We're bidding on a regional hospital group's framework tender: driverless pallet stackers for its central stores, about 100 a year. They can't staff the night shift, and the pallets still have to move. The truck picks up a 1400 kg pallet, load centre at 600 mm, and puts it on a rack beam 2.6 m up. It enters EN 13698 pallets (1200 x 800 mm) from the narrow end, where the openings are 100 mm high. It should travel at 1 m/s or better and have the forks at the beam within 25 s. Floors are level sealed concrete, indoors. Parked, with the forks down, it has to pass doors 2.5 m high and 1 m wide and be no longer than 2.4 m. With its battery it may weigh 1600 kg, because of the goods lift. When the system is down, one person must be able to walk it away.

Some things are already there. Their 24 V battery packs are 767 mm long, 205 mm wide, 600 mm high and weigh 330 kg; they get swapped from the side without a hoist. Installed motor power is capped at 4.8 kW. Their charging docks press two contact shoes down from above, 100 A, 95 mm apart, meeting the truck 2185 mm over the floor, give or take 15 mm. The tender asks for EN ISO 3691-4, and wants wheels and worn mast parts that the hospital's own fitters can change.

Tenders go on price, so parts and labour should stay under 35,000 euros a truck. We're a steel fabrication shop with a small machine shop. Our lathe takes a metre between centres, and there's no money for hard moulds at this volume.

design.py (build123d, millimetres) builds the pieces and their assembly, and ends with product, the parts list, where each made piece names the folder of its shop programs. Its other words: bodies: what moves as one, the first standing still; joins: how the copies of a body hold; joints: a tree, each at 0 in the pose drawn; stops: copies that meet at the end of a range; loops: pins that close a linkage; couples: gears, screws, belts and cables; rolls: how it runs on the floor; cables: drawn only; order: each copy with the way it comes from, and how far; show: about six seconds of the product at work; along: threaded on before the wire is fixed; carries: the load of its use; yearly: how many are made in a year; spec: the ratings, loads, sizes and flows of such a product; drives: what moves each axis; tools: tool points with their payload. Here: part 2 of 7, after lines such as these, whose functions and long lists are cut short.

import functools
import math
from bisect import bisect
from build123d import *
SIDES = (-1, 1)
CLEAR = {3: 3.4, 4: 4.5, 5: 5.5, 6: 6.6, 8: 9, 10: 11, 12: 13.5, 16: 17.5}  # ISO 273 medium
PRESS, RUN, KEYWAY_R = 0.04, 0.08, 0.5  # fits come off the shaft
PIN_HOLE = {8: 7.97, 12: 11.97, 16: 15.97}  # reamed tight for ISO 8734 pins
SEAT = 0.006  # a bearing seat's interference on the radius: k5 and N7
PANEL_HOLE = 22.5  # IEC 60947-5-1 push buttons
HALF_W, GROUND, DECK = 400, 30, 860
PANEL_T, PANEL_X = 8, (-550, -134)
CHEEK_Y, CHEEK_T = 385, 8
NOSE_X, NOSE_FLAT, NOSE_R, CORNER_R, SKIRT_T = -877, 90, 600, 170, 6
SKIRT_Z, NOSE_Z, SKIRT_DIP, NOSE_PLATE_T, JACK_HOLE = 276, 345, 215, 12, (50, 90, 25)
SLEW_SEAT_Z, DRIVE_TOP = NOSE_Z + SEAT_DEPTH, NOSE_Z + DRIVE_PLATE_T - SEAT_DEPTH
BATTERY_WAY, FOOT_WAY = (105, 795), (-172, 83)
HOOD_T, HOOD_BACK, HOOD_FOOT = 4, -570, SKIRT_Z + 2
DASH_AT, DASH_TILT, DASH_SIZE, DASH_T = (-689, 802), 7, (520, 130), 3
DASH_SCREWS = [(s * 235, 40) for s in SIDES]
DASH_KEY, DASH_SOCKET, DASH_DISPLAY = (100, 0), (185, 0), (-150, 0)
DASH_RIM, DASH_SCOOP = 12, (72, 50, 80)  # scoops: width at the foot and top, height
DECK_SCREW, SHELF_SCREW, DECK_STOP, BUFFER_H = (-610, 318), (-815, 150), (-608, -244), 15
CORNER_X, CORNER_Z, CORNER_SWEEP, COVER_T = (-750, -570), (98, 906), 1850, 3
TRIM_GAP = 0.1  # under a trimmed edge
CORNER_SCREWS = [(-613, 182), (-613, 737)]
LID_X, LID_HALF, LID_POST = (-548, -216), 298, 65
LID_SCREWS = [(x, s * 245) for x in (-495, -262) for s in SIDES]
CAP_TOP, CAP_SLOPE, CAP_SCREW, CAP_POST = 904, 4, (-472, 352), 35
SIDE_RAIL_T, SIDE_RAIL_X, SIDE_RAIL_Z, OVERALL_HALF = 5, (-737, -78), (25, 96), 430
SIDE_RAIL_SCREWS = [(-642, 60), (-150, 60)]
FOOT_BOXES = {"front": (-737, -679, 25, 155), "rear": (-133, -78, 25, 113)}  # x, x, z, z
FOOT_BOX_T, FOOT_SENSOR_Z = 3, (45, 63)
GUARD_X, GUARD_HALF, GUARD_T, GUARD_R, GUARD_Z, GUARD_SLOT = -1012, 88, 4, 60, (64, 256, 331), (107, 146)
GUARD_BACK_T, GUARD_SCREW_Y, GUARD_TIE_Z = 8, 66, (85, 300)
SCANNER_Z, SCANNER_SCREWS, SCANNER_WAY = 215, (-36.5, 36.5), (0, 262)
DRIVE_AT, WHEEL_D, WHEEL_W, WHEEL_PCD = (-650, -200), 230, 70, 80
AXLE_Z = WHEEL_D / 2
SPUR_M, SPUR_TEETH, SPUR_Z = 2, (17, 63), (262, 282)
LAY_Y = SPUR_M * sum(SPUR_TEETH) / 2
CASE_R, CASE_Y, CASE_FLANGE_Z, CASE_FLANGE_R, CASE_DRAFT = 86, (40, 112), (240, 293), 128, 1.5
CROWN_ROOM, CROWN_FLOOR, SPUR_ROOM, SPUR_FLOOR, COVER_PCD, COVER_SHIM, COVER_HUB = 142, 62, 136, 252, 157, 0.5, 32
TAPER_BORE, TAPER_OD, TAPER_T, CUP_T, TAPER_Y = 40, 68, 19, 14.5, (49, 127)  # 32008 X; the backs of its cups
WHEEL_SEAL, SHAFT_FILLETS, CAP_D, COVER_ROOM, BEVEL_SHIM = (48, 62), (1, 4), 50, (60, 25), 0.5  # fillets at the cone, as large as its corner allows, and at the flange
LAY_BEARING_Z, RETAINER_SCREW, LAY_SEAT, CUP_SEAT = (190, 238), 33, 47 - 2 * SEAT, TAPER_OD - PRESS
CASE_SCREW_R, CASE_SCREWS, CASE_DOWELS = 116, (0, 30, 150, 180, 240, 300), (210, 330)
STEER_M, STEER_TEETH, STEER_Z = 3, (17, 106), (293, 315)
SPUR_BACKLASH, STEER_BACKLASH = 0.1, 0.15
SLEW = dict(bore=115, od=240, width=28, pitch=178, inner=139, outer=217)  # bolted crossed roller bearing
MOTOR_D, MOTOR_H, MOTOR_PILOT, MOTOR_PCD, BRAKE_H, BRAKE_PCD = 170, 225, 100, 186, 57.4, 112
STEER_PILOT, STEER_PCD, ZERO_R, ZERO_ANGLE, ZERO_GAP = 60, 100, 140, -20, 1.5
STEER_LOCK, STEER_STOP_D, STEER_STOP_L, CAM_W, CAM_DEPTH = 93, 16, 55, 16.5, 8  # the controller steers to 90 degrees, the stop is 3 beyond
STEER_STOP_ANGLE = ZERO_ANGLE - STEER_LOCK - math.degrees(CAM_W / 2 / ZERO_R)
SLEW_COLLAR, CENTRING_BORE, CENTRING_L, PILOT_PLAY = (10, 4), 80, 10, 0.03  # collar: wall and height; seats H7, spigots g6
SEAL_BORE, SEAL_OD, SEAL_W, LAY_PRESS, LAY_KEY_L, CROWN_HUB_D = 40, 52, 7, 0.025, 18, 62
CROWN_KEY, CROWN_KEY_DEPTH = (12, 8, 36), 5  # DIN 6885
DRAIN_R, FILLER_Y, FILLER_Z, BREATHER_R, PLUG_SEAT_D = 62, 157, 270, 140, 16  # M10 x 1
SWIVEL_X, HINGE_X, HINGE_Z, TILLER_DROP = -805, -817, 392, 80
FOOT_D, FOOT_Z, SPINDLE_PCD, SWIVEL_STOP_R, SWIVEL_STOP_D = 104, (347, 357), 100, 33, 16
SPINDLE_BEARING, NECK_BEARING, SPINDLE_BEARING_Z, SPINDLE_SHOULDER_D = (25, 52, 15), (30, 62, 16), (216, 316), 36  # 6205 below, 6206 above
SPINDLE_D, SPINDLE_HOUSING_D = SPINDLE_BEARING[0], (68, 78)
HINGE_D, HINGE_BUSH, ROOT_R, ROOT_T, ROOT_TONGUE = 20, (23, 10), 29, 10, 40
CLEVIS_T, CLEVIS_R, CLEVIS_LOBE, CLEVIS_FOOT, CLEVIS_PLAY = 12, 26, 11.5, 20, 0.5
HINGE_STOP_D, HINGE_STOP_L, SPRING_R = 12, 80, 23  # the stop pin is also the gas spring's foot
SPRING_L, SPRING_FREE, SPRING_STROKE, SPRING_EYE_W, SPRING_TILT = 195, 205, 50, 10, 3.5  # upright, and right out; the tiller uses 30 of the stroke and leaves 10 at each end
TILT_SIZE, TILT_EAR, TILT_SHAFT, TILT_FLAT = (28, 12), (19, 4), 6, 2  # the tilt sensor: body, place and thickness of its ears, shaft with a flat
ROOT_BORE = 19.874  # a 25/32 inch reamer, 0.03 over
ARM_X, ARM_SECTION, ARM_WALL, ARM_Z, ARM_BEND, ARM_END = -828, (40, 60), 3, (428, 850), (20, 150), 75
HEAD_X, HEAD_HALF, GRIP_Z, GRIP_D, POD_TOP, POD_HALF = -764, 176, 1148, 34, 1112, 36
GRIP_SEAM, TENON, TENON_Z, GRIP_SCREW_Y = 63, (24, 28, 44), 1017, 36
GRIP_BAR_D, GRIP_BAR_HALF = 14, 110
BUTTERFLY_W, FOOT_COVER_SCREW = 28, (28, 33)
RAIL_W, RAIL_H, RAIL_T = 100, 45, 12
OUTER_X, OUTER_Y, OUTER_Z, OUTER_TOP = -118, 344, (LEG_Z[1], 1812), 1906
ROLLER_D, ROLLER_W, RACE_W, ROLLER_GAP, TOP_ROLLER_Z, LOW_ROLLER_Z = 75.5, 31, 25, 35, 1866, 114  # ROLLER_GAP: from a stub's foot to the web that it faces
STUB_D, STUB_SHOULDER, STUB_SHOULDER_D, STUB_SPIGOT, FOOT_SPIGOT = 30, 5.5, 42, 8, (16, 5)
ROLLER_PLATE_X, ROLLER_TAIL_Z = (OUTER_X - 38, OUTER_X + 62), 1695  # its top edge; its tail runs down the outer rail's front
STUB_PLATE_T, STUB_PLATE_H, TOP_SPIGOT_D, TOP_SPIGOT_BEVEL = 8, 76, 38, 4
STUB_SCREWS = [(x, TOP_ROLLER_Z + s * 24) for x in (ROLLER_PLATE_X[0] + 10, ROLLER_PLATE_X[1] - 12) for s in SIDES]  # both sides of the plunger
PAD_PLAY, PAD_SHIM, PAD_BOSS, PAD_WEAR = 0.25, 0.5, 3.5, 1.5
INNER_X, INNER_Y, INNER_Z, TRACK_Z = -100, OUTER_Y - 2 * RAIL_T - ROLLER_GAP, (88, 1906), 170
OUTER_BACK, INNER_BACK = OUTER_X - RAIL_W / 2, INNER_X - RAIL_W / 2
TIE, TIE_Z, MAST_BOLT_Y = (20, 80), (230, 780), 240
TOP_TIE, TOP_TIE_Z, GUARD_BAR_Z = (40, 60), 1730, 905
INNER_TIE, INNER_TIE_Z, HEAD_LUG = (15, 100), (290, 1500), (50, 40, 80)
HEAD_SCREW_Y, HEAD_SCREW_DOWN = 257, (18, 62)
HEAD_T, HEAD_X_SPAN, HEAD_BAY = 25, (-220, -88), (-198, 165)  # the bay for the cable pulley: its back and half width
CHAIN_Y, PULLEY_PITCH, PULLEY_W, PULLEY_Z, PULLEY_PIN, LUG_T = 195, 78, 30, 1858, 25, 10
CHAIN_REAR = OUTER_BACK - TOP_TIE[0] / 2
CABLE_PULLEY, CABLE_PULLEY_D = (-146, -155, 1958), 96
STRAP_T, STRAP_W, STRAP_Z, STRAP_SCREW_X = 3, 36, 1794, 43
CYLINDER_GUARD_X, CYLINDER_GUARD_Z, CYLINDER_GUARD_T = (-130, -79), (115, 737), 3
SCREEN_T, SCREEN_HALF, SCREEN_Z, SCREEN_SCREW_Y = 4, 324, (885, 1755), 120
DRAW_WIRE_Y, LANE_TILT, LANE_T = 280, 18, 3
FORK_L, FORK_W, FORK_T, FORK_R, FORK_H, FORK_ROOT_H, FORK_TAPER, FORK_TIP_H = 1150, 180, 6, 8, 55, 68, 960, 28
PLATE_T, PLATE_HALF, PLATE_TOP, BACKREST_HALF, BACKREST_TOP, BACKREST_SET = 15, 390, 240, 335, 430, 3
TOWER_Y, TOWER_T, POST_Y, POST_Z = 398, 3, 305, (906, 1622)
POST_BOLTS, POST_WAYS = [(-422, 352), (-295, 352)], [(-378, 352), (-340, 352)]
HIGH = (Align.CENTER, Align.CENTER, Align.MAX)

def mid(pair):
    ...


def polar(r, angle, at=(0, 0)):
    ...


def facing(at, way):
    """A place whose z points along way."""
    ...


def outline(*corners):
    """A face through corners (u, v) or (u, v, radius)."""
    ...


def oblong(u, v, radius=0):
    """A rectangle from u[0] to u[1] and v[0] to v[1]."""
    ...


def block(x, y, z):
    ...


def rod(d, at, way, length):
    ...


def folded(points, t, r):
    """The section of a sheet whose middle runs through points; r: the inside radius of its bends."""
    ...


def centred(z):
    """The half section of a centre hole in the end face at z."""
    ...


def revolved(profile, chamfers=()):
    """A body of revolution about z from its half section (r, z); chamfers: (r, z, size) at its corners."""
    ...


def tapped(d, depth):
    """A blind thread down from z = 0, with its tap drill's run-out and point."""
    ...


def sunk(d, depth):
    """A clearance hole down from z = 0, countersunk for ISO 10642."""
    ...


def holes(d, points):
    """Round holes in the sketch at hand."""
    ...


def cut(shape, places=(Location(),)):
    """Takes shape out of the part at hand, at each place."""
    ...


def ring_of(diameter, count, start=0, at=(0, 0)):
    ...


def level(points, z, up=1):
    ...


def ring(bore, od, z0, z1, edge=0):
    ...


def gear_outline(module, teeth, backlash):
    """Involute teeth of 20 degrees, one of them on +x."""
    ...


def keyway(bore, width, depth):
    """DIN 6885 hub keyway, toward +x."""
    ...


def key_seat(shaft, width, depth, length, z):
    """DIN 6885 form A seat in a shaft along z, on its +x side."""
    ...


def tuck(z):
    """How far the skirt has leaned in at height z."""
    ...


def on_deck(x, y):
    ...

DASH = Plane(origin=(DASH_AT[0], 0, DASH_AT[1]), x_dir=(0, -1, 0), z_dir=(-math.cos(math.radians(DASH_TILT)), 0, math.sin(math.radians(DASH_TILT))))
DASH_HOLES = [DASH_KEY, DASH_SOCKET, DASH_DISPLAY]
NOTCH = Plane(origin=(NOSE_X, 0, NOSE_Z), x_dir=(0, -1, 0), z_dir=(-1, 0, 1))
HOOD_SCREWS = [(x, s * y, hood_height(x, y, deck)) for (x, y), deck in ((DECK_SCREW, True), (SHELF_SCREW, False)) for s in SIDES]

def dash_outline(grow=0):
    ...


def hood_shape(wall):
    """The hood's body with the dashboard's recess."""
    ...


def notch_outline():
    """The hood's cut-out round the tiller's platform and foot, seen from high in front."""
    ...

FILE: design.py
def make_hood():
    with BuildPart() as hood:
        add(hood_shape(0))
        cut(hood_shape(HOOD_T))
        add(block((-900, HOOD_BACK), (2 * TRIM_GAP - CHEEK_Y, CHEEK_Y - 2 * TRIM_GAP), (HOOD_FOOT, 1000)), mode=Mode.INTERSECT)
        extrude(NOTCH.offset(60) * notch_outline(), 240, dir=-NOTCH.z_dir, mode=Mode.SUBTRACT)
        cut(rod(9, (0, 0, -12), (0, 0, 1), 24), [Pos(*p) for p in HOOD_SCREWS])
        cut(rod(PANEL_HOLE, (0, 0, -12), (0, 0, 1), 24), [on_deck(*DECK_STOP)] + [DASH.location * Pos(*p) for p in DASH_HOLES])
        cut(rod(CLEAR[5], (0, 0, -12), (0, 0, 1), 14), [DASH.location * Pos(*p) for p in DASH_SCREWS])
    return hood.part


def make_dashboard():
    with BuildPart() as dash:
        with BuildSketch():
            add(dash_outline())
            holes(PANEL_HOLE, [DASH_DISPLAY])
            holes(CLEAR[5], DASH_SCREWS)
            foot, top, height = (v / 2 for v in DASH_SCOOP)
            with Locations(DASH_KEY, DASH_SOCKET):
                add(outline((-foot, -height, 10), (foot, -height, 10), (top, height, 8), (-top, height, 8)), mode=Mode.SUBTRACT)
        extrude(amount=DASH_T)
    return dash.part


def make_dashboard_rim():
    with BuildPart() as rim:
        with BuildSketch():
            add(dash_outline())
            add(dash_outline(-DASH_RIM), mode=Mode.SUBTRACT)
        extrude(amount=DASH_T)
    return rim.part


def tray(face, wall, height, edge, slope=0):
    """The body under a formed tray's skin, from below its rim at z = 0; slope tips its top down along x."""
    top = Plane(origin=(face.bounding_box().min.X, 0, height), z_dir=(math.tan(math.radians(slope)), 0, 1)).offset(-wall)
    with BuildPart() as body:
        with BuildSketch(Plane.XY.offset(-12)) as foot:
            add(face)
            offset(amount=1 - wall)
        extrude(foot.sketch.face(), height + 20, dir=(0, 0, 1), taper=4)
        split(bisect_by=top, keep=Keep.BOTTOM)
        fillet(body.faces().filter_by(GeomType.PLANE).sort_by(lambda f: f.normal_at().Z)[-1].edges(), edge - wall)
    return body.part


def trimmed(shape, rim=0):
    with BuildPart() as shell:
        add(shape(0))
        cut(shape(COVER_T))
        split(bisect_by=Plane.XY.offset(rim))
    return shell.part


def corner_shape(wall, side):
    """The blue corner cover, lying on its rim: x as on the truck, y up or down it."""
    (x0, x1), (z0, z1), depth = CORNER_X, CORNER_Z, HALF_W - CHEEK_Y - TRIM_GAP
    sweep = [(x0 + CORNER_SWEEP - math.sqrt(CORNER_SWEEP ** 2 - (z - 300) ** 2), z) for z in (300, 600, z1)]
    with BuildSketch() as plan:
        with BuildLine():
            Polyline(sweep[2], (x1, z1), (x1, z0), (x0 + 14, z0), sweep[0])
            ThreePointArc(*sweep)
        make_face()
        for corner, r in ((sweep[2], 30), ((x1, z1), 18), ((x1, z0), 16), ((x0 + 14, z0), 16)):
            fillet(plan.vertices().sort_by_distance((*corner, 0))[0], r)
    with BuildPart() as cover:
        add(tray(plan.sketch.face(), wall, depth, 12))
        cut(revolved([(0, COVER_T - wall), (8 + 0.55 * wall, COVER_T - wall), (17 + 1.15 * wall, depth + 3.6), (0, depth + 3.6)]), [Pos(*p) for p in CORNER_SCREWS])
        rims = cover.edges().filter_by(GeomType.CIRCLE).filter_by(lambda e: min(math.dist(p, (e.arc_center.X, e.arc_center.Y)) for p in CORNER_SCREWS) < 1).group_by(Axis.Z)
        fillet(rims[-1], 5 - wall)
        fillet(cover.edges().filter_by(GeomType.CIRCLE).filter_by(lambda e: abs(e.arc_center.Z - COVER_T + wall) < 0.01 and e.is_closed), 1.5 + wall)
    return cover.part if side < 0 else cover.part.mirror(Plane.XZ)


def corner_cover(side):
    with BuildPart() as cover:
        add(trimmed(lambda wall: corner_shape(wall, side)))
        cut(rod(CLEAR[6], (0, 0, -1), (0, 0, 1), 8), [Pos(x, -side * z) for x, z in CORNER_SCREWS])
    return cover.part


def make_near_corner_cover():
    return corner_cover(-1)


def make_far_corner_cover():
    return corner_cover(1)


def lid_shape(wall):
    return tray(oblong(LID_X, (-LID_HALF, LID_HALF), 32), wall, LID_POST + COVER_T - 1, 20)


def make_battery_lid():
    with BuildPart() as lid:
        add(trimmed(lid_shape))
        cut(rod(CLEAR[6], (0, 0, 40), (0, 0, 1), 40), [Pos(*p) for p in LID_SCREWS])
    return lid.part


def cap_shape(wall, side):
    plan = outline((PANEL_X[0], POST_Y - 2, 22), (OUTER_BACK - 8, POST_Y - 2, 16), (OUTER_BACK - 8, OUTER_Y + 6, 8), (OUTER_X - 28, OUTER_Y + 6, 16), (OUTER_X - 28, HALF_W, 16), (PANEL_X[0], HALF_W, 22))
    body = tray(plan, wall, CAP_TOP - DECK, 9, CAP_SLOPE)
    return body if side > 0 else body.mirror(Plane.XZ)


def side_cap(side):
    with BuildPart() as cap:
        add(trimmed(lambda wall: cap_shape(wall, side), TRIM_GAP))
        for d, points in ((22.5, POST_BOLTS), (24.5, POST_WAYS), (9, [CAP_SCREW])):
            cut(rod(d, (0, 0, 5), (0, 0, 1), 50), [Pos(x, side * y) for x, y in points])
    return cap.part


def make_near_side_cap():
    return side_cap(-1)


def make_far_side_cap():
    return side_cap(1)


def make_side_rail():
    (x0, x1), (z0, z1), front, rear = SIDE_RAIL_X, SIDE_RAIL_Z, FOOT_BOXES["front"], FOOT_BOXES["rear"]
    with BuildPart() as rail:
        with BuildSketch(Plane.XZ):
            add(outline((x0, z0), (x1, z0), (x1, rear[3]), (rear[0], rear[3]), (rear[0], z1, 5), (-668, z1, 8), (-660, 139, 15), (-582, 139, 10), (-582, 190, 10), (-690, 190, 20), (-725, front[3], 5), (x0, front[3])))
            with Locations((-406, 56)):
                SlotOverall(280, 25, mode=Mode.SUBTRACT)
            with Locations((CORNER_SCREWS[0][0], CORNER_SCREWS[0][1] + 9)):
                SlotOverall(40, 22, rotation=90, mode=Mode.SUBTRACT)
            holes(CLEAR[6], SIDE_RAIL_SCREWS)
            holes(12, [(mid(front), mid(FOOT_SENSOR_Z)), FOOT_WAY])
        extrude(amount=SIDE_RAIL_T / 2, both=True)
    return rail.part


def foot_box(name):
    """A strap over a foot sensor, open along the truck; z is outward."""
    x0, x1, z0, z1 = FOOT_BOXES[name]
    depth, half = OVERALL_HALF - HALF_W - SIDE_RAIL_T - FOOT_BOX_T / 2, (z1 - z0 - FOOT_BOX_T) / 2
    with BuildPart() as box:
        with BuildSketch(Plane.YZ):
            add(folded([(-half, 0), (-half, depth), (half, depth), (half, 0)], FOOT_BOX_T, FOOT_BOX_T))
        extrude(amount=(x1 - x0) / 2, both=True)
        cut(rod(CLEAR[4], (0, 0, 10), (0, 0, 1), 20), [Pos(0, z - (z0 + z1) / 2) for z in FOOT_SENSOR_Z])
        if name == "front":
            with BuildSketch():
                with Locations((0, 28)):
                    SlotOverall(36, 12)
            extrude(amount=30, mode=Mode.SUBTRACT)
    return box.part


def make_front_foot_box():
    return foot_box("front")


def make_rear_foot_box():
    return foot_box("rear")


GUARD_LINE = [(GUARD_X + GUARD_R - 2, GUARD_Z[1]), (NOSE_X - 22, GUARD_Z[2])]


def guard_wall(z0, z1):
    y, x = GUARD_HALF - GUARD_T / 2, GUARD_X + GUARD_T / 2
    with BuildPart() as guard:
        with BuildSketch(Plane.XY.offset(z0)):
            add(folded([(NOSE_X + 30, -y), (x, -y), (x, y), (NOSE_X + 30, y)], GUARD_T, GUARD_R - GUARD_T))
        extrude(amount=z1 - z0)
        with BuildSketch(Plane.XZ):
            add(outline((GUARD_X - 5, GUARD_Z[1]), (GUARD_X + GUARD_R + 2, GUARD_Z[1], 8), (*GUARD_LINE[1], 4), (NOSE_X + tuck(GUARD_Z[2]), GUARD_Z[2]), (NOSE_X + tuck(0), 0), (NOSE_X + 40, 0), (NOSE_X + 40, 400), (GUARD_X - 5, 400)))
            add(outline((GUARD_X - 5, GUARD_SLOT[0]), (-906, GUARD_SLOT[0]), (-906, GUARD_SLOT[1], 8), (GUARD_X - 5, GUARD_SLOT[1])))
        extrude(amount=GUARD_HALF + 1, both=True, mode=Mode.SUBTRACT)
        with BuildSketch(Plane.YZ.offset(GUARD_X - 1)):
            add(outline((-20, GUARD_SLOT[1] - 1), (20, GUARD_SLOT[1] - 1), (20, 222, 6), (-20, 222, 6)))
        extrude(amount=GUARD_T + 2, mode=Mode.SUBTRACT)
    return guard.part


def make_scanner_guard():
    return guard_wall(GUARD_SLOT[0], GUARD_Z[2])


def make_guard_bumper():
    return guard_wall(GUARD_Z[0], GUARD_SLOT[0])


def guard_plan(inset=0):
    return outline((NOSE_X, inset - GUARD_HALF), (NOSE_X, GUARD_HALF - inset), (GUARD_X + inset, GUARD_HALF - inset, GUARD_R - inset), (GUARD_X + inset, inset - GUARD_HALF, GUARD_R - inset))


def make_guard_roof():
    rise = math.atan2(GUARD_Z[2] - GUARD_Z[1], GUARD_LINE[1][0] - (GUARD_X + GUARD_R + 2))
    t, shift = GUARD_T / 2, GUARD_T / 2 * math.tan(rise / 2)
    with BuildPart() as roof:
        with BuildSketch(Plane.XZ):
            add(folded([(GUARD_X - 1, GUARD_Z[1] + t), (GUARD_X + GUARD_R + 2 - shift, GUARD_Z[1] + t), (GUARD_LINE[1][0] - shift, GUARD_Z[2] + t), (NOSE_X, GUARD_Z[2] + t)], GUARD_T, GUARD_T))
        extrude(amount=GUARD_HALF, both=True)
        extrude(guard_plan(), 400, mode=Mode.INTERSECT)
        with BuildSketch(Plane.XY.offset(GUARD_Z[1] - 1)):
            with Locations(*[(GUARD_X + 32, s * 48) for s in SIDES]):
                SlotOverall(24, 10)
        extrude(amount=GUARD_T + 2, mode=Mode.SUBTRACT)
    return roof.part


def make_guard_tie():
    with BuildPart() as tie:
        with BuildSketch(Plane.YZ):
            Rectangle(2 * (GUARD_HALF - GUARD_T), 36)
            holes(8, [(s * GUARD_SCREW_Y, 0) for s in SIDES])
        extrude(amount=-GUARD_BACK_T)
    return tie.part


def make_scanner_mount():
    with BuildPart() as mount:
        with BuildSketch(Plane.YZ):
            Rectangle(2 * (GUARD_HALF - GUARD_T), 44)
        extrude(amount=-GUARD_BACK_T)
        cut(sunk(5, GUARD_BACK_T), [facing((0, y, 0), (1, 0, 0)) for y in SCANNER_SCREWS])
    return mount.part


# ---------------------------------------------------------------- drive unit
# Both stages run in one bath of 80W-90 oil, which passes the layshaft's open bearings and stands at the filler, halfway up the spur gears; the ring gear is greased
# Cover and lid are bedded on flange sealant. Lay gear and crown wheel carry their torque by press fits, 190 and 720 N m against 74 and 350; the keys back them up
# The bevel set's mounting distances are set to 0.05 by shims, picked from the measured stacks: the crown wheel's behind its hub, the pinion's on its shoulder, where a second one
# under the gear spacer makes the pair up to the same sum; the cover's shim then sets the preload
ACROSS = Rot(-90, 0, 0)  # turns z into y
ON_AXLE = Pos(0, 0, AXLE_Z) * ACROSS
COVER_SCREWS = ring_of(COVER_PCD, 6)
SLEW_SCREWS = ring_of(SLEW["outer"], 12, 15)
CROWN_Y = (TAPER_Y[0] + TAPER_T + BEVEL_SHIM, TAPER_Y[1] - TAPER_T)
STEER_SEAT_Z = STEER_Z[1] - 1.5
LAY_TOP = SPUR_Z[1] + 4
FILLER = facing((0, FILLER_Y, FILLER_Z), (0, 1, 0))


def case_plan():
    """Outline of the case's top: round the steering axis and round the layshaft."""
    big, far = CASE_FLANGE_R, LAY_Y + SPUR_ROOM / 2 + 9
    return outline((-big, -big, big - 1), (big, -big, big - 1), (big, 125, 50), (0, far + 12, 180), (-big, 125, 50))


def spur_room():
    with BuildSketch() as room:
        with Locations((0, LAY_Y)):
            Circle(SPUR_ROOM / 2)
        Circle(26)
        fillet(room.vertices().filter_by(lambda v: abs(v.X) > 1 and 1 < v.Y < 30), 12)
    return room.sketch.face()


def case_blank(stock=0):
    """The casting, drafted down from its top; stock: what is left on the cover's face for machining."""
    (z0, z1), lean = CASE_FLANGE_Z, math.tan(math.radians(CASE_DRAFT))
    flank = polar(CASE_R, -CASE_DRAFT, (0, AXLE_Z))
    top = (flank[0] + (z1 - flank[1]) * lean, z1)
    with BuildPart() as case:
        with BuildSketch(Plane.XZ.offset(4 - CASE_Y[0])):
            with BuildLine():
                ThreePointArc(flank, (0, AXLE_Z - CASE_R), (-flank[0], flank[1]))
                Polyline(flank, top, (-top[0], top[1]), (-flank[0], flank[1]))
            make_face()
        extrude(amount=CASE_Y[1] - CASE_Y[0] + 16, dir=(0, 1, 0))
        split(bisect_by=Plane(origin=(0, CASE_Y[0], AXLE_Z + 60), z_dir=(0, 1, lean)))
        split(bisect_by=Plane(origin=(0, CASE_Y[1] + stock, AXLE_Z - CASE_R), z_dir=(0, -1, lean if stock else 0)))
        extrude(Plane.XY.offset(z1) * case_plan(), z1 - z0, dir=(0, 0, -1), taper=CASE_DRAFT)
        fillet(case.faces().filter_by(lambda f: f.normal_at().Z < -0.99 and abs(f.center().Z - z0) < 0.1)[0].inner_wires()[0].edges().sort_by(Axis.Y)[:-1], 3)
        with BuildPart(mode=Mode.SUBTRACT) as relief:
            extrude(Plane.XY.offset(z0) * outline((-84, -38, 14), (-62, -96, 40), (62, -96, 40), (84, -38, 14)), 33, dir=(0, 0, 1), taper=5)
            fillet(relief.faces().sort_by(Axis.Z)[-1].edges(), 6)
    return case.part


def make_gear_case():
    with BuildPart() as case:
        add(case_blank())
        cut(revolved([(0, 30), (WHEEL_SEAL[1] / 2, 30), (WHEEL_SEAL[1] / 2, TAPER_Y[0]), (CUP_SEAT / 2, TAPER_Y[0]), (CUP_SEAT / 2, CROWN_FLOOR), (CROWN_ROOM / 2, CROWN_FLOOR), (CROWN_ROOM / 2, CASE_Y[1] + 1), (0, CASE_Y[1] + 1)]), [ON_AXLE])
        extrude(Plane.XY.offset(SPUR_FLOOR) * spur_room(), CASE_FLANGE_Z[1], mode=Mode.SUBTRACT)
        cut(revolved([(0, 165), (20, 165), (20, LAY_BEARING_Z[0]), (LAY_SEAT / 2, LAY_BEARING_Z[0]), (LAY_SEAT / 2, SPUR_FLOOR), (0, SPUR_FLOOR)]), [Pos(0, LAY_Y)])
        cut(tapped(6, 12), [ON_AXLE * Pos(x, y, CASE_Y[1]) for x, y in COVER_SCREWS] + level([(s * RETAINER_SCREW, LAY_Y) for s in SIDES], SPUR_FLOOR))
        cut(rod(CLEAR[10], (0, 0, CASE_FLANGE_Z[0] - 1), (0, 0, 1), 60), [Pos(*polar(CASE_SCREW_R, a)) for a in CASE_SCREWS])
        cut(revolved([(0, 0), (PIN_HOLE[8] / 2, 0), (PIN_HOLE[8] / 2, -14), (0, -16.4)]), level([polar(CASE_SCREW_R, a) for a in CASE_DOWELS], CASE_FLANGE_Z[1]))
        cut(revolved([(0, -12), (5, -12), (5, 0), (PLUG_SEAT_D / 2, 0), (PLUG_SEAT_D / 2, 8), (0, 8)]), [FILLER])
    return case.part


def make_case_cover():
    y, face, seat, r = CASE_Y[1], CASE_Y[1] + COVER_SHIM, CUP_SEAT / 2, (CROWN_ROOM - 0.06) / 2
    room, floor = COVER_ROOM[0] / 2, y + COVER_ROOM[1]
    with BuildPart() as cover:
        add(revolved([(0, floor), (room, floor), (room, TAPER_Y[1]), (seat, TAPER_Y[1]), (seat, y - 3), (r, y - 3), (r, face), (CASE_R, face), (CASE_R, y + 8), (50, y + 8), (40, y + COVER_HUB), (0, y + COVER_HUB)],
                     [(r, y - 3, 0.8), (seat, y - 3, 0.8), (CASE_R, y + 8, 1)]))
        cut(rod(CLEAR[6], (0, 0, y), (0, 0, 1), 8), [Pos(*p) for p in COVER_SCREWS])
        cut(rod(10, (0, DRAIN_R, y - 3), (0, 0, 1), 11))  # the drain, at the bottom of the sump
    return cover.part


def make_cover_shim():
    """Its thickness is chosen to set the taper bearings' preload."""
    with BuildPart() as shim:
        with BuildSketch():
            Circle(CASE_R)
            holes(CROWN_ROOM + 0.5, [(0, 0)])
            holes(CLEAR[6], COVER_SCREWS)
        extrude(amount=COVER_SHIM)
    return shim.part


SHAFT_FLANGE, SHAFT_END, CROWN_KEY_Y = (18, 32), TAPER_Y[1] - 1, mid(CROWN_Y)


def make_wheel_shaft():
    """The laden wheel bends it by 50 MPa at the cone's shoulder, 85 with a side force of 0.3."""
    (a, b), r, land, step = SHAFT_FLANGE, TAPER_BORE / 2 + SEAT, WHEEL_SEAL[0] / 2, TAPER_Y[0]
    with BuildPart() as shaft:
        add(revolved([(0, 8), (25, 8), (25, a), (52, a), (52, b), (land, b), (land, step), (r, step), (r, SHAFT_END), (0, SHAFT_END)], [(25, 8, 1), (52, a, 1), (52, b, 1), (land, step, 1), (r, SHAFT_END, 1)]))
        for corner, size in zip(((r, step), (land, b)), SHAFT_FILLETS):
            fillet(shaft.edges().filter_by(GeomType.CIRCLE).sort_by(lambda e: math.dist((e.radius, e.arc_center.Z), corner))[0], size)
        cut(rod(12, (0, 0, a), (0, 0, 1), b - a), [Pos(*p) for p in ring_of(WHEEL_PCD, 5)])
        cut(tapped(10, 24), [Pos(0, 0, SHAFT_END)])
        cut(key_seat(TAPER_BORE, CROWN_KEY[0], CROWN_KEY_DEPTH, CROWN_KEY[2], CROWN_KEY_Y))
    return shaft.part


def make_shaft_cap():
    with BuildPart() as cap:
        add(revolved([(0, 0), (CAP_D / 2, 0), (CAP_D / 2, 8), (0, 8)], [(CAP_D / 2, 8, 1)]))
        cut(sunk(10, 8), [Pos(0, 0, 8)])
    return cap.part


def spur(module, teeth, z, bore, key, backlash):
    with BuildPart() as gear:
        with BuildSketch(Plane.XY.offset(z[0])):
            add(gear_outline(module, teeth, backlash))
            holes(bore, [(0, 0)])
            add(keyway(bore, *key), mode=Mode.SUBTRACT)
        extrude(amount=z[1] - z[0])
    return gear.part


def make_motor_pinion():
    return spur(SPUR_M, SPUR_TEETH[0], (SPUR_Z[0] - 2, SPUR_Z[1] + 2), 16, (5, 2.3), SPUR_BACKLASH)


def make_lay_gear():
    return spur(SPUR_M, SPUR_TEETH[1], SPUR_Z, 20 - LAY_PRESS, (6, 2.8), SPUR_BACKLASH)


def make_steering_pinion():
    return spur(STEER_M, STEER_TEETH[0], (STEER_Z[0] + 1, STEER_Z[1] + 3), 20, (6, 2.8), STEER_BACKLASH)


def make_steering_gear():
    """Also the gear case's lid; its collar centres the slewing bearing. The half-circle groove is cam and end stop: the zero switch sees the groove on one side
    of straight ahead and metal on the other, so the way home is always known; the groove's ends meet the steering stop."""
    (z0, z1), (wall, height), seal = STEER_Z, SLEW_COLLAR, STEER_SEAT_Z - SEAL_W
    seat, top = (SLEW["od"] + RUN) / 2, z1 + height
    with BuildPart() as gear:
        with BuildSketch(Plane.XY.offset(z0)):
            add(gear_outline(STEER_M, STEER_TEETH[1], STEER_BACKLASH))
        extrude(amount=z1 - z0)
        add(revolved([(seat, z1), (SLEW["od"] / 2 + wall, z1), (SLEW["od"] / 2 + wall, top), (seat, top)], [(seat, top, 0.8)]))
        cut(revolved([(0, z0), (SEAL_BORE / 2 + 2, z0), (SEAL_BORE / 2 + 2, seal), (SEAL_OD / 2, seal), (SEAL_OD / 2, STEER_SEAT_Z - 0.8), (SEAL_OD / 2 + 0.8, STEER_SEAT_Z), (95, STEER_SEAT_Z), (95, z1), (0, z1)]))
        for d, points in ((8, SLEW_SCREWS), (10, [polar(CASE_SCREW_R, a) for a in CASE_SCREWS] + [(0, BREATHER_R)]), (8, [polar(CASE_SCREW_R, a) for a in CASE_DOWELS])):
            cut(rod(d, (0, 0, z0), (0, 0, 1), top - z0), [Pos(*p) for p in points])
        with BuildSketch(Plane.XY.offset(z1)):
            with BuildLine(mode=Mode.PRIVATE) as track:
                CenterArc((0, 0), ZERO_R, STEER_STOP_ANGLE - STEER_LOCK, 2 * STEER_LOCK)
            SlotArc(track.line.edge(), CAM_W)
        extrude(amount=-CAM_DEPTH, mode=Mode.SUBTRACT)
    return gear.part


def make_centring_ring():
    """Pressed into the motor's pilot bore from below, it centres the slewing bearing on the motor."""
    bore, pilot, spigot = CENTRING_BORE / 2, MOTOR_PILOT / 2 + PRESS, (SLEW["bore"] - PILOT_PLAY) / 2
    with BuildPart() as centring:
        add(revolved([(bore, -CENTRING_L), (spigot, -CENTRING_L), (spigot, 0), (pilot, 0), (pilot, CENTRING_L), (bore, CENTRING_L)], [(spigot, -CENTRING_L, 1), (pilot, CENTRING_L, 1)]))
    return centring.part


def sleeve(bore, od, length):
    with BuildPart() as part:
        add(ring(bore, od, 0, length, 0.3))
    return part.part


BEARING_GAP = LAY_BEARING_Z[1] - LAY_BEARING_Z[0] - 14


def make_bearing_spacer():
    return sleeve(20.25, 27, BEARING_GAP)


def make_outer_spacer():
    """Between the layshaft's outer rings, so that the retainer holds both on the case's shoulder; faced as a pair with the inner one."""
    return sleeve(41, 46.8, BEARING_GAP)


def make_gear_spacer():
    return sleeve(20.25, 27, SPUR_Z[0] - SPUR_FLOOR - BEVEL_SHIM)


def make_post_spacer():
    return sleeve(12.5, 22, POST_Z[0] - DECK)


def make_rail_spacer():
    return sleeve(6.5, 16, HALF_W - CHEEK_Y)


def make_bearing_retainer():
    with BuildPart() as retainer:
        with BuildSketch():
            SlotOverall(2 * RETAINER_SCREW + 22, 56)
            holes(41, [(0, 0)])
            holes(CLEAR[6], [(s * RETAINER_SCREW, 0) for s in SIDES])
        extrude(amount=3)
    return retainer.part


def make_slewing_shim():
    """Ground on both faces, so that the bearing's inner ring stands as flat as the seat."""
    with BuildPart() as shim:
        with BuildSketch():
            Circle(82)
            holes(SLEW["bore"] + 0.5, [(0, 0)])
            holes(CLEAR[8], ring_of(SLEW["inner"], 12))
        extrude(amount=SLEW_SEAT_Z - STEER_Z[1] - SLEW["width"])
    return shim.part


# ---------------------------------------------------------------- tiller
# 800 N on the grips at a stop gives 110 MPa in the roots' necks and on the stop pin, and 7 kN on each spindle bearing against 7.8 and 11.2
STOP_ANGLE = 180 + TILLER_DROP / 2
SPRING_FOOT = polar(SPRING_R, STOP_ANGLE, (HINGE_X, HINGE_Z))
SPRING_HEAD = polar(SPRING_L, 90 - SPRING_TILT, SPRING_FOOT)
SPINDLE_END = SPINDLE_BEARING_Z[0] - 34
SENSOR_SCREWS, TILT_SCREWS = [(0, s * 30) for s in SIDES], [(0, s * TILT_EAR[0]) for s in SIDES]
HOUSING_TOP_Z, ROOT_Y = NOSE_Z - NOSE_PLATE_T, ARM_SECTION[1] / 2 - ARM_WALL
CLEVIS_Y = (ROOT_Y + CLEVIS_PLAY, ROOT_Y + CLEVIS_PLAY + CLEVIS_T)


def make_spindle_housing():
    (low, high), top, rim = SPINDLE_BEARING_Z, HOUSING_TOP_Z, SPINDLE_PCD / 2 + 7
    (foot, neck), small, large, step = [d / 2 for d in SPINDLE_HOUSING_D], SPINDLE_BEARING[1] / 2 - SEAT, NECK_BEARING[1] / 2 - SEAT, low + SPINDLE_BEARING[2]
    with BuildPart() as housing:
        add(revolved([(small, low), (foot, low), (foot, high - 20), (neck, high - 15), (neck, top - 8), (rim, top - 8), (rim, top), (large, top), (large, high), (small - 3, high), (small - 3, step), (small, step)],
                     [(small, low, 0.5), (large, top, 0.5), (rim, top - 8, 0.5)]))
        cut(rod(CLEAR[6], (0, 0, top - 8), (0, 0, 1), 8), [Pos(*p) for p in ring_of(SPINDLE_PCD, 4, 45)])
        cut(tapped(3, 8), level(SENSOR_SCREWS, low, -1))
    return housing.part


def make_spindle():
    (clip, high), r, neck, shoulder = SPINDLE_BEARING_Z, SPINDLE_D / 2 + SEAT, NECK_BEARING[0] / 2 + SEAT, SPINDLE_SHOULDER_D / 2
    top, step = high + NECK_BEARING[2], clip + SPINDLE_BEARING[2] + 2
    with BuildPart() as spindle:
        add(revolved([(5, SPINDLE_END), (r, SPINDLE_END), (r, clip - 1.3), (11.95, clip - 1.3), (11.95, clip), (r, clip), (r, step), (neck - 0.5, step + 4), (neck - 0.5, high - 3), (neck, high - 1), (neck, top),
                      (shoulder, top), (shoulder, FOOT_Z[0]), (FOOT_D / 2, FOOT_Z[0]), (FOOT_D / 2, FOOT_Z[1]), (5, FOOT_Z[1])], [(r, SPINDLE_END, 1), (FOOT_D / 2, FOOT_Z[1], 1)]))
        cut(rod(PIN_HOLE[SWIVEL_STOP_D], (SWIVEL_STOP_R, 0, FOOT_Z[0]), (0, 0, 1), 10))
        cut(rod(5, (0, 0, FOOT_Z[0]), (0, 0, 1), 10), [Pos(FOOT_COVER_SCREW[0], s * FOOT_COVER_SCREW[1]) for s in SIDES])
    return spindle.part


def clevis_outline():
    """About the hinge, with a lobe round the stop pin."""
    stop = polar(SPRING_R, STOP_ANGLE)
    with BuildSketch() as plan:
        Circle(CLEVIS_R)
        add(oblong((-CLEVIS_FOOT, CLEVIS_R), (FOOT_Z[1] - HINGE_Z, 0)))
        with Locations(stop):
            Circle(CLEVIS_LOBE)
        fillet(plan.vertices().filter_by(lambda v: abs(math.dist((v.X, v.Y), stop) - CLEVIS_LOBE) < 0.01 and v.X < -CLEVIS_FOOT + 0.01), 5)
    return plan.sketch.face()


def make_clevis_plate():
    """One each side of the roots; it is tapped for the tilt sensor right through, so that both are alike."""
    with BuildPart() as clevis:
        with BuildSketch(Plane.XZ):
            add(clevis_outline())
            holes(HINGE_BUSH[0], [(0, 0)])
            holes(PIN_HOLE[HINGE_STOP_D], [polar(SPRING_R, STOP_ANGLE)])
            holes(3, TILT_SCREWS)
        extrude(amount=CLEVIS_T / 2, both=True)
    return clevis.part


def make_arm_root():
    """Its neck is as wide as the tube, whose end is welded on its shoulders and along its face; the ends of the notch in its rim are the tiller's stops."""
    x, end, half = ARM_X - HINGE_X, ARM_Z[0] - HINGE_Z, ARM_SECTION[0] / 2
    tongue, first, width = half - 2 * ARM_WALL, STOP_ANGLE - TILLER_DROP, HINGE_STOP_D + 0.3
    seat = polar(SPRING_R, first)
    mouth = seat[1] + width / 2
    with BuildPart() as root:
        with BuildSketch(Plane.XZ) as plan:
            Circle(ROOT_R)
            add(outline((x - half, end), (x - half, 0), (0, 0), polar(ROOT_R, 45), (x + half, end - 4), (x + half, end)))
            add(oblong((x - tongue, x + tongue), (0, end + ROOT_TONGUE), 2))
            holes(ROOT_BORE, [(0, 0)])
            with BuildLine(mode=Mode.PRIVATE) as track:
                CenterArc((0, 0), SPRING_R, first, TILLER_DROP)
            SlotArc(track.line.edge(), width, mode=Mode.SUBTRACT)
            add(oblong((-2 * ROOT_R, seat[0]), (-ROOT_R, mouth)), mode=Mode.SUBTRACT)
            fillet(plan.vertices().sort_by_distance((x - half, mouth, 0))[0], 4)
        extrude(amount=ROOT_T / 2, both=True)
    return root.part


def make_hinge_pin():
    """Pressed into the roots, it turns with the tiller; the flat on its near end drives the tilt sensor."""
    r, half, shaft = (HINGE_D - RUN) / 2, CLEVIS_Y[1] - CLEVIS_PLAY, (TILT_SHAFT - 0.05) / 2
    end = -half - TILT_SIZE[1]
    with BuildPart() as pin:
        add(revolved([(0, end), (shaft, end), (shaft, -half), (r, -half), (r, half), *centred(half)], [(shaft, end, 0.5), (r, -half, 0.8), (r, half, 0.8)]))
        cut(block((TILT_FLAT - 0.03, shaft), (-shaft, shaft), (end, -half - 1)))
    return pin.part


def make_eye_spacer():
    """Keeps the gas spring's foot midway between the roots."""
    return sleeve(HINGE_STOP_D + 0.2, 18, ROOT_Y - ROOT_T - SPRING_EYE_W / 2 - 0.4)


ARM_TURN = polar(ARM_BEND[1], 180 - ARM_BEND[0], (ARM_X + ARM_BEND[1], ARM_Z[1]))
ARM_WAY = Vector(math.sin(math.radians(ARM_BEND[0])), 0, math.cos(math.radians(ARM_BEND[0])))
NECK = Plane(origin=Vector(ARM_TURN[0], 0, ARM_TURN[1]) + ARM_WAY * 6, x_dir=(ARM_WAY.Z, 0, -ARM_WAY.X), z_dir=ARM_WAY)
NECK_SCREWS = [NECK.location * facing((-ARM_SECTION[0] / 2 - 5, 0, z), (-1, 0, 0)) for z in (18, 50)]

GRIP_SCREWS = [facing((HEAD_X + 20, s * GRIP_SCREW_Y, TENON_Z), (1, 0, 0)) for s in SIDES]
SWITCH_SCREWS = [facing((HEAD_X + 36, s * 14, POD_TOP - 16), (1, 0, 0)) for s in SIDES]


def make_tiller_arm():
    end = Vector(ARM_TURN[0], 0, ARM_TURN[1]) + ARM_WAY * ARM_END
    with BuildPart() as arm:
        with BuildLine(Plane.XZ) as path:
            Line((ARM_X, ARM_Z[0]), (ARM_X, ARM_Z[1]))
            RadiusArc((ARM_X, ARM_Z[1]), ARM_TURN, ARM_BEND[1])
            Line(ARM_TURN, (end.X, end.Z))
        with BuildSketch(Plane.XY.offset(ARM_Z[0])):
            with Locations((ARM_X, 0)):
                RectangleRounded(*ARM_SECTION, 2 * ARM_WALL)
                RectangleRounded(*[v - 2 * ARM_WALL for v in ARM_SECTION], ARM_WALL, mode=Mode.SUBTRACT)
        sweep(path=path.line)
        cut(rod(PIN_HOLE[8], (SPRING_HEAD[0], -40, SPRING_HEAD[1]), (0, 1, 0), 80))
        cut(rod(7, (0, 0, -10), (0, 0, 1), 8), NECK_SCREWS)
    return arm.part


def grip_loops():
    top, low = GRIP_Z + GRIP_D / 2, 985
    half = [(30, low), (HEAD_HALF - 12, 1035, 55), (HEAD_HALF, top, 42)]
    with BuildPart() as loops:
        with BuildSketch(Plane.YZ.offset(HEAD_X)):
            add(outline((-30, low, 18), (30, low, 18), *half[1:], *[(-c[0], *c[1:]) for c in half[:0:-1]]))
            for s in SIDES:
                add(outline((s * (POD_HALF - 4), 1030, 22), (s * (HEAD_HALF - 44), 1064, 26), (s * (HEAD_HALF - 37), top - GRIP_D, 14), (s * (POD_HALF - 4), top - GRIP_D, 6)), mode=Mode.SUBTRACT)
        extrude(amount=GRIP_D / 2 + 1, both=True)
        fillet([e for f in loops.faces().filter_by(Axis.X) for e in f.edges()], 14)
        cut(block((HEAD_X - 60, HEAD_X + 60), (-POD_HALF - BUTTERFLY_W - 0.5, POD_HALF + BUTTERFLY_W + 0.5), (POD_TOP, 1250)))
    return loops.part


def tenon(play):
    return Plane.XZ.offset(-GRIP_SEAM) * oblong((HEAD_X - TENON[0] / 2 - play, HEAD_X + TENON[0] / 2 + play), (TENON_Z - TENON[1] / 2 - play, TENON_Z + TENON[1] / 2 + play), 4 + play)


def make_tiller_grip():
    with BuildPart() as grip:
        add(grip_loops())
        split(bisect_by=Plane.XZ.offset(-GRIP_SEAM), keep=Keep.BOTTOM)
        extrude(tenon(0), TENON[2], dir=(0, -1, 0))
        chamfer(grip.faces().sort_by(Axis.Y)[0].edges(), 1)
        cut(rod(4.8, (HEAD_X - TENON[0] / 2, GRIP_SCREW_Y, TENON_Z), (1, 0, 0), TENON[0]))
        cut(rod(GRIP_BAR_D + 0.3, (HEAD_X, GRIP_SEAM, GRIP_Z), (0, 1, 0), GRIP_BAR_HALF + 0.3 - GRIP_SEAM))
    return grip.part


def make_grip_bar():
    """Runs through the switch unit into both grips and closes their loops."""
    r = GRIP_BAR_D / 2
    with BuildPart() as grip_bar:
        add(revolved([(0, -GRIP_BAR_HALF), (r, -GRIP_BAR_HALF), (r, GRIP_BAR_HALF), (0, GRIP_BAR_HALF)], [(r, s * GRIP_BAR_HALF, 1) for s in SIDES]))
    return grip_bar.part


def make_tiller_head():
    with BuildPart() as head:
        add(grip_loops())
        add(block((HEAD_X - 60, HEAD_X + 60), (0.2 - GRIP_SEAM, GRIP_SEAM - 0.2), (0, POD_TOP - 2)), mode=Mode.INTERSECT)
        sections = [NECK * oblong((-25, 25), (-35, 35), 11), NECK.offset(62) * oblong((-25, 30), (-40, 40), 13), Plane.XY.offset(1020) * oblong((HEAD_X - 40, HEAD_X + 28), (-62, 62), 20),
                    Plane.XY.offset(1062) * oblong((HEAD_X - 41, HEAD_X + 36), (-POD_HALF - 4, POD_HALF + 4), 16), Plane.XY.offset(POD_TOP - 0.2) * oblong((HEAD_X - 41, HEAD_X + 36), (-POD_HALF, POD_HALF), 14)]
        neck = Solid.make_loft([f.outer_wire() for f in sections], ruled=True)
        add(neck.fillet(2, neck.faces().sort_by(Axis.Z)[0].edges()))
        extrude(NECK.offset(-1) * oblong((-20.3, 20.3), (-30.3, 30.3), 6), ARM_END - 4.5, dir=ARM_WAY, mode=Mode.SUBTRACT)
        extrude(NECK.offset(-1) * oblong((-20.65, 0), (-4.5, 4.5)), 57, dir=ARM_WAY, mode=Mode.SUBTRACT)  # way for the rivet nuts' heads
        cut(block((HEAD_X - 25.3, HEAD_X + 25.3), (-24.3, 24.3), (POD_TOP - 30.5, POD_TOP)))
        cut(rod(22, (HEAD_X, 0, POD_TOP), (-32, 0, -150), 165))
        for s in SIDES:
            extrude(Pos(0, (s - 1) * GRIP_SEAM) * tenon(0.25), TENON[2] + 1, dir=(0, -s, 0), mode=Mode.SUBTRACT)
        cut(revolved([(0, -7), (CLEAR[5] / 2, -7), (CLEAR[5] / 2, -0.1), (5.5, -0.1), (5.5, 6), (0, 6)]), NECK_SCREWS)
        cut(revolved([(0, -12), (CLEAR[4] / 2, -12), (CLEAR[4] / 2, -0.1), (4.5, -0.1), (4.5, 4), (0, 4)]), SWITCH_SCREWS)
        cut(revolved([(0, -12), (CLEAR[6] / 2, -12), (CLEAR[6] / 2, -0.1), (6, -0.1), (6, 12), (0, 12)]), GRIP_SCREWS)
    return head.part


FOOT_SCREW_Z = FOOT_Z[1] + 10


def foot_cover(side):
    x, z, r = HINGE_X - SWIVEL_X, HINGE_Z, HINGE_Z - FOOT_Z[1]
    with BuildPart() as cover:
        with BuildSketch(Plane.XZ):
            add(outline((x - r, FOOT_Z[1], r - 8), (50, FOOT_Z[1], 18), (50, z + 50, 52), (x - r, z + 36, r - 1)))
        extrude(amount=62, both=True)
        fillet([e for f in cover.faces().filter_by(Axis.Y) for e in f.edges()], 15)
        slot = ARM_SECTION[1] / 2 + 1
        cut(block((-80, ARM_X + ARM_SECTION[0] / 2 + 2 - SWIVEL_X), (-slot, slot), (300, 500)))
        back, clevis, sensor = x + ROOT_R + 3, CLEVIS_Y[1] + 1, CLEVIS_Y[1] + TILT_SIZE[1] + 1
        cut(block((-80, back), (-slot, slot), (300, z + ROOT_R + 4)))
        with BuildSketch(Plane.XZ):
            add(Pos(x, z) * clevis_outline())
            offset(amount=1)
            add(oblong((x, back), (300, z + CLEVIS_R + 1)))
        extrude(amount=clevis, both=True, mode=Mode.SUBTRACT)
        cut(block((x - TILT_SIZE[0] / 2 - 2, back), (-sensor, sensor), (300, z + CLEVIS_R)))
        cut(block((-80, 80), (side * 0.2, -side * 80), (300, 500)))
        cut(revolved([(0, 300), (CLEAR[5] / 2, 300), (CLEAR[5] / 2, FOOT_SCREW_Z), (5, FOOT_SCREW_Z), (5, 500), (0, 500)]), [Pos(FOOT_COVER_SCREW[0], side * FOOT_COVER_SCREW[1])])
    return cover.part


def make_near_foot_cover():
    return foot_cover(-1)


def make_far_foot_cover():
    return foot_cover(1)


# ---------------------------------------------------------------- mast
# The tracks are masked from paint and greased; rollers are picked in steps of 0.5 to suit the channels as rolled, and the pads are shimmed to the webs
# Rated load puts 14.9 kN on a roller, 700 MPa on its track against the 750 allowed for S355 sections; the treads are coned to the tilt of the loaded flange, drawn straight
# For service the head comes off and the top rollers lift out on their stub plates; carriage and inner mast can then be hoisted out at the top, with the mast and the battery in place
def rail(length):
    """A channel along z with its back on y = 0."""
    with BuildPart() as channel:
        with BuildSketch():
            add(oblong((-RAIL_W / 2, RAIL_W / 2), (0, RAIL_H)))
            add(oblong((RAIL_T - RAIL_W / 2, RAIL_W / 2 - RAIL_T), (RAIL_T, RAIL_H)), mode=Mode.SUBTRACT)
        extrude(amount=length)
    return channel.part


STRAP_SCREWS = [(a * STRAP_SCREW_X, STRAP_Z + b * 10) for a in SIDES for b in SIDES]


def make_outer_rail():
    with BuildPart() as outer:
        add(rail(OUTER_Z[1] - OUTER_Z[0]))
        cut(tapped(6, 12), [facing((x, 0, z - OUTER_Z[0]), (0, -1, 0)) for x, z in STRAP_SCREWS])
    return outer.part


def inner_rail(side):
    """Tapped for the head in the flange that the upper roller doesn't bear on."""
    length = INNER_Z[1] - INNER_Z[0]
    with BuildPart() as inner:
        add(rail(length))
        cut(rod(10, (0, INNER_Y - HEAD_SCREW_Y, length), (side, 0, 0), RAIL_W), [Pos(0, 0, -down) for down in HEAD_SCREW_DOWN])
        cut(revolved([(0, 0), (FOOT_SPIGOT[0] / 2, 0), (FOOT_SPIGOT[0] / 2, -FOOT_SPIGOT[1] - 0.5), (0, -FOOT_SPIGOT[1] - 0.5 - 0.3 * FOOT_SPIGOT[0])]),
            [facing((side * (INNER_X - OUTER_X), 0, LOW_ROLLER_Z - INNER_Z[0]), (0, -1, 0))])
    return inner.part


def make_near_inner_rail():
    return inner_rail(-1)


def make_far_inner_rail():
    return inner_rail(1)


def bar(x, y, z):
    with BuildPart() as part:
        Box(x, y, z)
    return part.part


def make_mast_track():
    """Back to back with an inner rail it makes the I section; their heels are seam-welded front and rear, clear of both tracks."""
    return rail(INNER_Z[1] - TRACK_Z)


def make_inner_tie():
    return bar(INNER_TIE[0], 2 * INNER_Y, INNER_TIE[1])


def make_plate_edge():
    return bar(25, 20, PLATE_TOP + FORK_ROOT_H - 30)


def make_roller_plate():
    """The top stub's shoulder drops into its open slot and bears on the slot's sides."""
    (rear, front), rail_front, half = ROLLER_PLATE_X, OUTER_BACK + RAIL_W, STUB_SHOULDER_D / 2 + 0.1
    with BuildPart() as plate:
        with BuildSketch(Plane.XZ):
            add(outline((OUTER_BACK, OUTER_Z[1]), (rail_front, OUTER_Z[1]), (rail_front, ROLLER_TAIL_Z), (front, ROLLER_TAIL_Z, 3), (front, OUTER_TOP, 5), (rear, OUTER_TOP, 5), (OUTER_BACK, OUTER_Z[1] + 20, 10)))
            add(oblong((INNER_X - half, INNER_X + half), (TOP_ROLLER_Z, OUTER_TOP)), mode=Mode.SUBTRACT)
            holes(2 * half, [(INNER_X, TOP_ROLLER_Z)])
            holes(8, STUB_SCREWS)
        extrude(amount=RAIL_T / 2, both=True)
    return plate.part


def make_stub_plate():
    """Carries a top roller and closes the roller plate's slot; z points out of the truck, and it is the same either way up."""
    with BuildPart() as plate:
        with BuildSketch():
            add(oblong((ROLLER_PLATE_X[0] - 2, ROLLER_PLATE_X[1]), (-STUB_PLATE_H / 2, STUB_PLATE_H / 2), 5))
            holes(TOP_SPIGOT_D + 0.2, [(INNER_X, 0)])
        extrude(amount=STUB_PLATE_T)
        cut(sunk(8, STUB_PLATE_T), level([(x, z - TOP_ROLLER_Z) for x, z in STUB_SCREWS], STUB_PLATE_T))
    return plate.part


STUB_END, RACE_END = STUB_SHOULDER + RACE_W - PAD_BOSS - 0.5, STUB_SHOULDER + RACE_W
PAD_FACE, PAD_SINK = ROLLER_GAP - PAD_PLAY, 2.24 * 6 + 2 * PAD_WEAR


def stub(spigot, length, foot, bevel=0.5):
    r, big = STUB_D / 2 + 2 * SEAT, STUB_SHOULDER_D / 2
    with BuildPart() as part:
        add(revolved([(0, foot - length), (spigot / 2, foot - length), (spigot / 2, foot), (big, foot), (big, STUB_SHOULDER), (r, STUB_SHOULDER), (r, STUB_END), (0, STUB_END)],
                     [(spigot / 2, foot - length, bevel), (r, STUB_END, 1)]))
        cut(tapped(6, 13), [Pos(0, 0, STUB_END)])
    return part.part


def make_roller_stub():
    """Its spigot is welded in its plate's hole from behind."""
    return stub(STUB_D, STUB_SPIGOT, 0)


def make_top_stub():
    """Its bevelled spigot is welded in the stub plate's hole from behind and dressed flush."""
    return stub(TOP_SPIGOT_D, STUB_PLATE_T, -RAIL_T, TOP_SPIGOT_BEVEL)


def make_foot_stub():
    """Stands on the inner rail's back, welded round its shoulder."""
    return stub(FOOT_SPIGOT[0] - 0.1, FOOT_SPIGOT[1], -RAIL_T)


def make_thrust_pad():
    """Takes the side load on the rail's web and keeps the roller on its stub."""
    r, big, seat = (STUB_D - RUN) / 2, STUB_SHOULDER_D / 2, RACE_END + PAD_SHIM
    with BuildPart() as pad:
        add(revolved([(CLEAR[6] / 2, RACE_END - PAD_BOSS), (r, RACE_END - PAD_BOSS), (r, seat), (big, seat), (big, PAD_FACE), (PAD_SINK / 2, PAD_FACE),
                      (CLEAR[6] / 2, PAD_FACE - (PAD_SINK - CLEAR[6]) / 2)], [(r, RACE_END - PAD_BOSS, 0.5), (big, PAD_FACE, 1)]))
    return pad.part


def make_mast_tie():
    with BuildPart() as tie:
        Box(TIE[0], 2 * OUTER_Y, TIE[1])
        for d, points in ((16, [(s * MAST_BOLT_Y, 0) for s in SIDES]), (CLEAR[5], [(y, SCANNER_Z - TIE_Z[0]) for y in SCANNER_SCREWS])):
            cut(rod(d, (-TIE[0], 0, 0), (1, 0, 0), 2 * TIE[0]), [Pos(0, y, z) for y, z in points])
    return tie.part


DRAW_WIRE_SCREWS = [(DRAW_WIRE_Y + s * 20, TOP_TIE_Z - s * 15) for s in SIDES]
LEAD_HOLE = (CABLE_PULLEY[0] - CABLE_PULLEY_D / 2 + 3, CABLE_PULLEY[1])


def make_top_tie():
    with BuildPart() as tie:
        Box(TOP_TIE[0], 2 * OUTER_Y - 8, TOP_TIE[1])
        cut(rod(CLEAR[16] - 1, (0, 0, -40), (0, 0, 1), 80), [Pos(0, s * CHAIN_Y) for s in SIDES])
        cut(rod(10, (LEAD_HOLE[0] - CHAIN_REAR, LEAD_HOLE[1], -40), (0, 0, 1), 80))
        cut(tapped(6, 14), [facing((-TOP_TIE[0] / 2, y, z - TOP_TIE_Z), (-1, 0, 0)) for y, z in [(s * SCREEN_SCREW_Y, TOP_TIE_Z) for s in SIDES] + DRAW_WIRE_SCREWS])
    return tie.part


def make_guard_bar():
    with BuildPart() as tie:
        Box(TOP_TIE[0], 2 * (SCREEN_HALF - 12), 30)
        cut(tapped(6, 14), [facing((-TOP_TIE[0] / 2, s * (MAST_BOLT_Y + 20), 0), (-1, 0, 0)) for s in SIDES])
    return tie.part


def make_mast_guard():
    x, y = -SCREEN_T / 2, SCREEN_HALF - SCREEN_T / 2
    with BuildPart() as guard:
        with BuildSketch(Plane.XY.offset(SCREEN_Z[0])):
            add(folded([(TOP_TIE[0] - 2, -y), (x, -y), (x, y), (TOP_TIE[0] - 2, y)], SCREEN_T, 6))
        extrude(amount=SCREEN_Z[1] - SCREEN_Z[0])
        with BuildSketch(Plane.YZ.offset(-10)):
            for s in SIDES:
                add(outline((s * 150, 1800), (s * 150, 1600, 20), (s * 400, 1600), (s * 400, 1800)))
            with Locations(*[(s * y, z) for s in SIDES for y, z in ((SCREEN_SCREW_Y, TOP_TIE_Z), (MAST_BOLT_Y + 20, GUARD_BAR_Z))]):
                Circle(CLEAR[6] / 2)
        extrude(amount=60, mode=Mode.SUBTRACT)
    return guard.part


def make_cylinder_guard():
    (x0, x1), t = CYLINDER_GUARD_X, CYLINDER_GUARD_T
    with BuildPart() as guard:
        with BuildSketch():
            add(folded([(x0 - x1, HALF_W + 1 - OUTER_Y - t / 2), (-t / 2, HALF_W + 1 - OUTER_Y - t / 2), (-t / 2, 0)], t, t))
        extrude(amount=(CYLINDER_GUARD_Z[1] - CYLINDER_GUARD_Z[0]) / 2, both=True)
    return guard.part


LANE_SCREWS = [(mid((HEAD_X_SPAN[0], HEAD_BAY[0])), s * 45) for s in SIDES]


def make_head_lug():
    """Hangs from the head between the rib and an inner rail; its height takes the twist between plunger and chain."""
    with BuildPart() as lug:
        Box(*HEAD_LUG, align=HIGH)
        cut(rod(CLEAR[10], (-HEAD_LUG[0] / 2, 0, 0), (1, 0, 0), HEAD_LUG[0]), [Pos(0, 0, -down) for down in HEAD_SCREW_DOWN])
    return lug.part
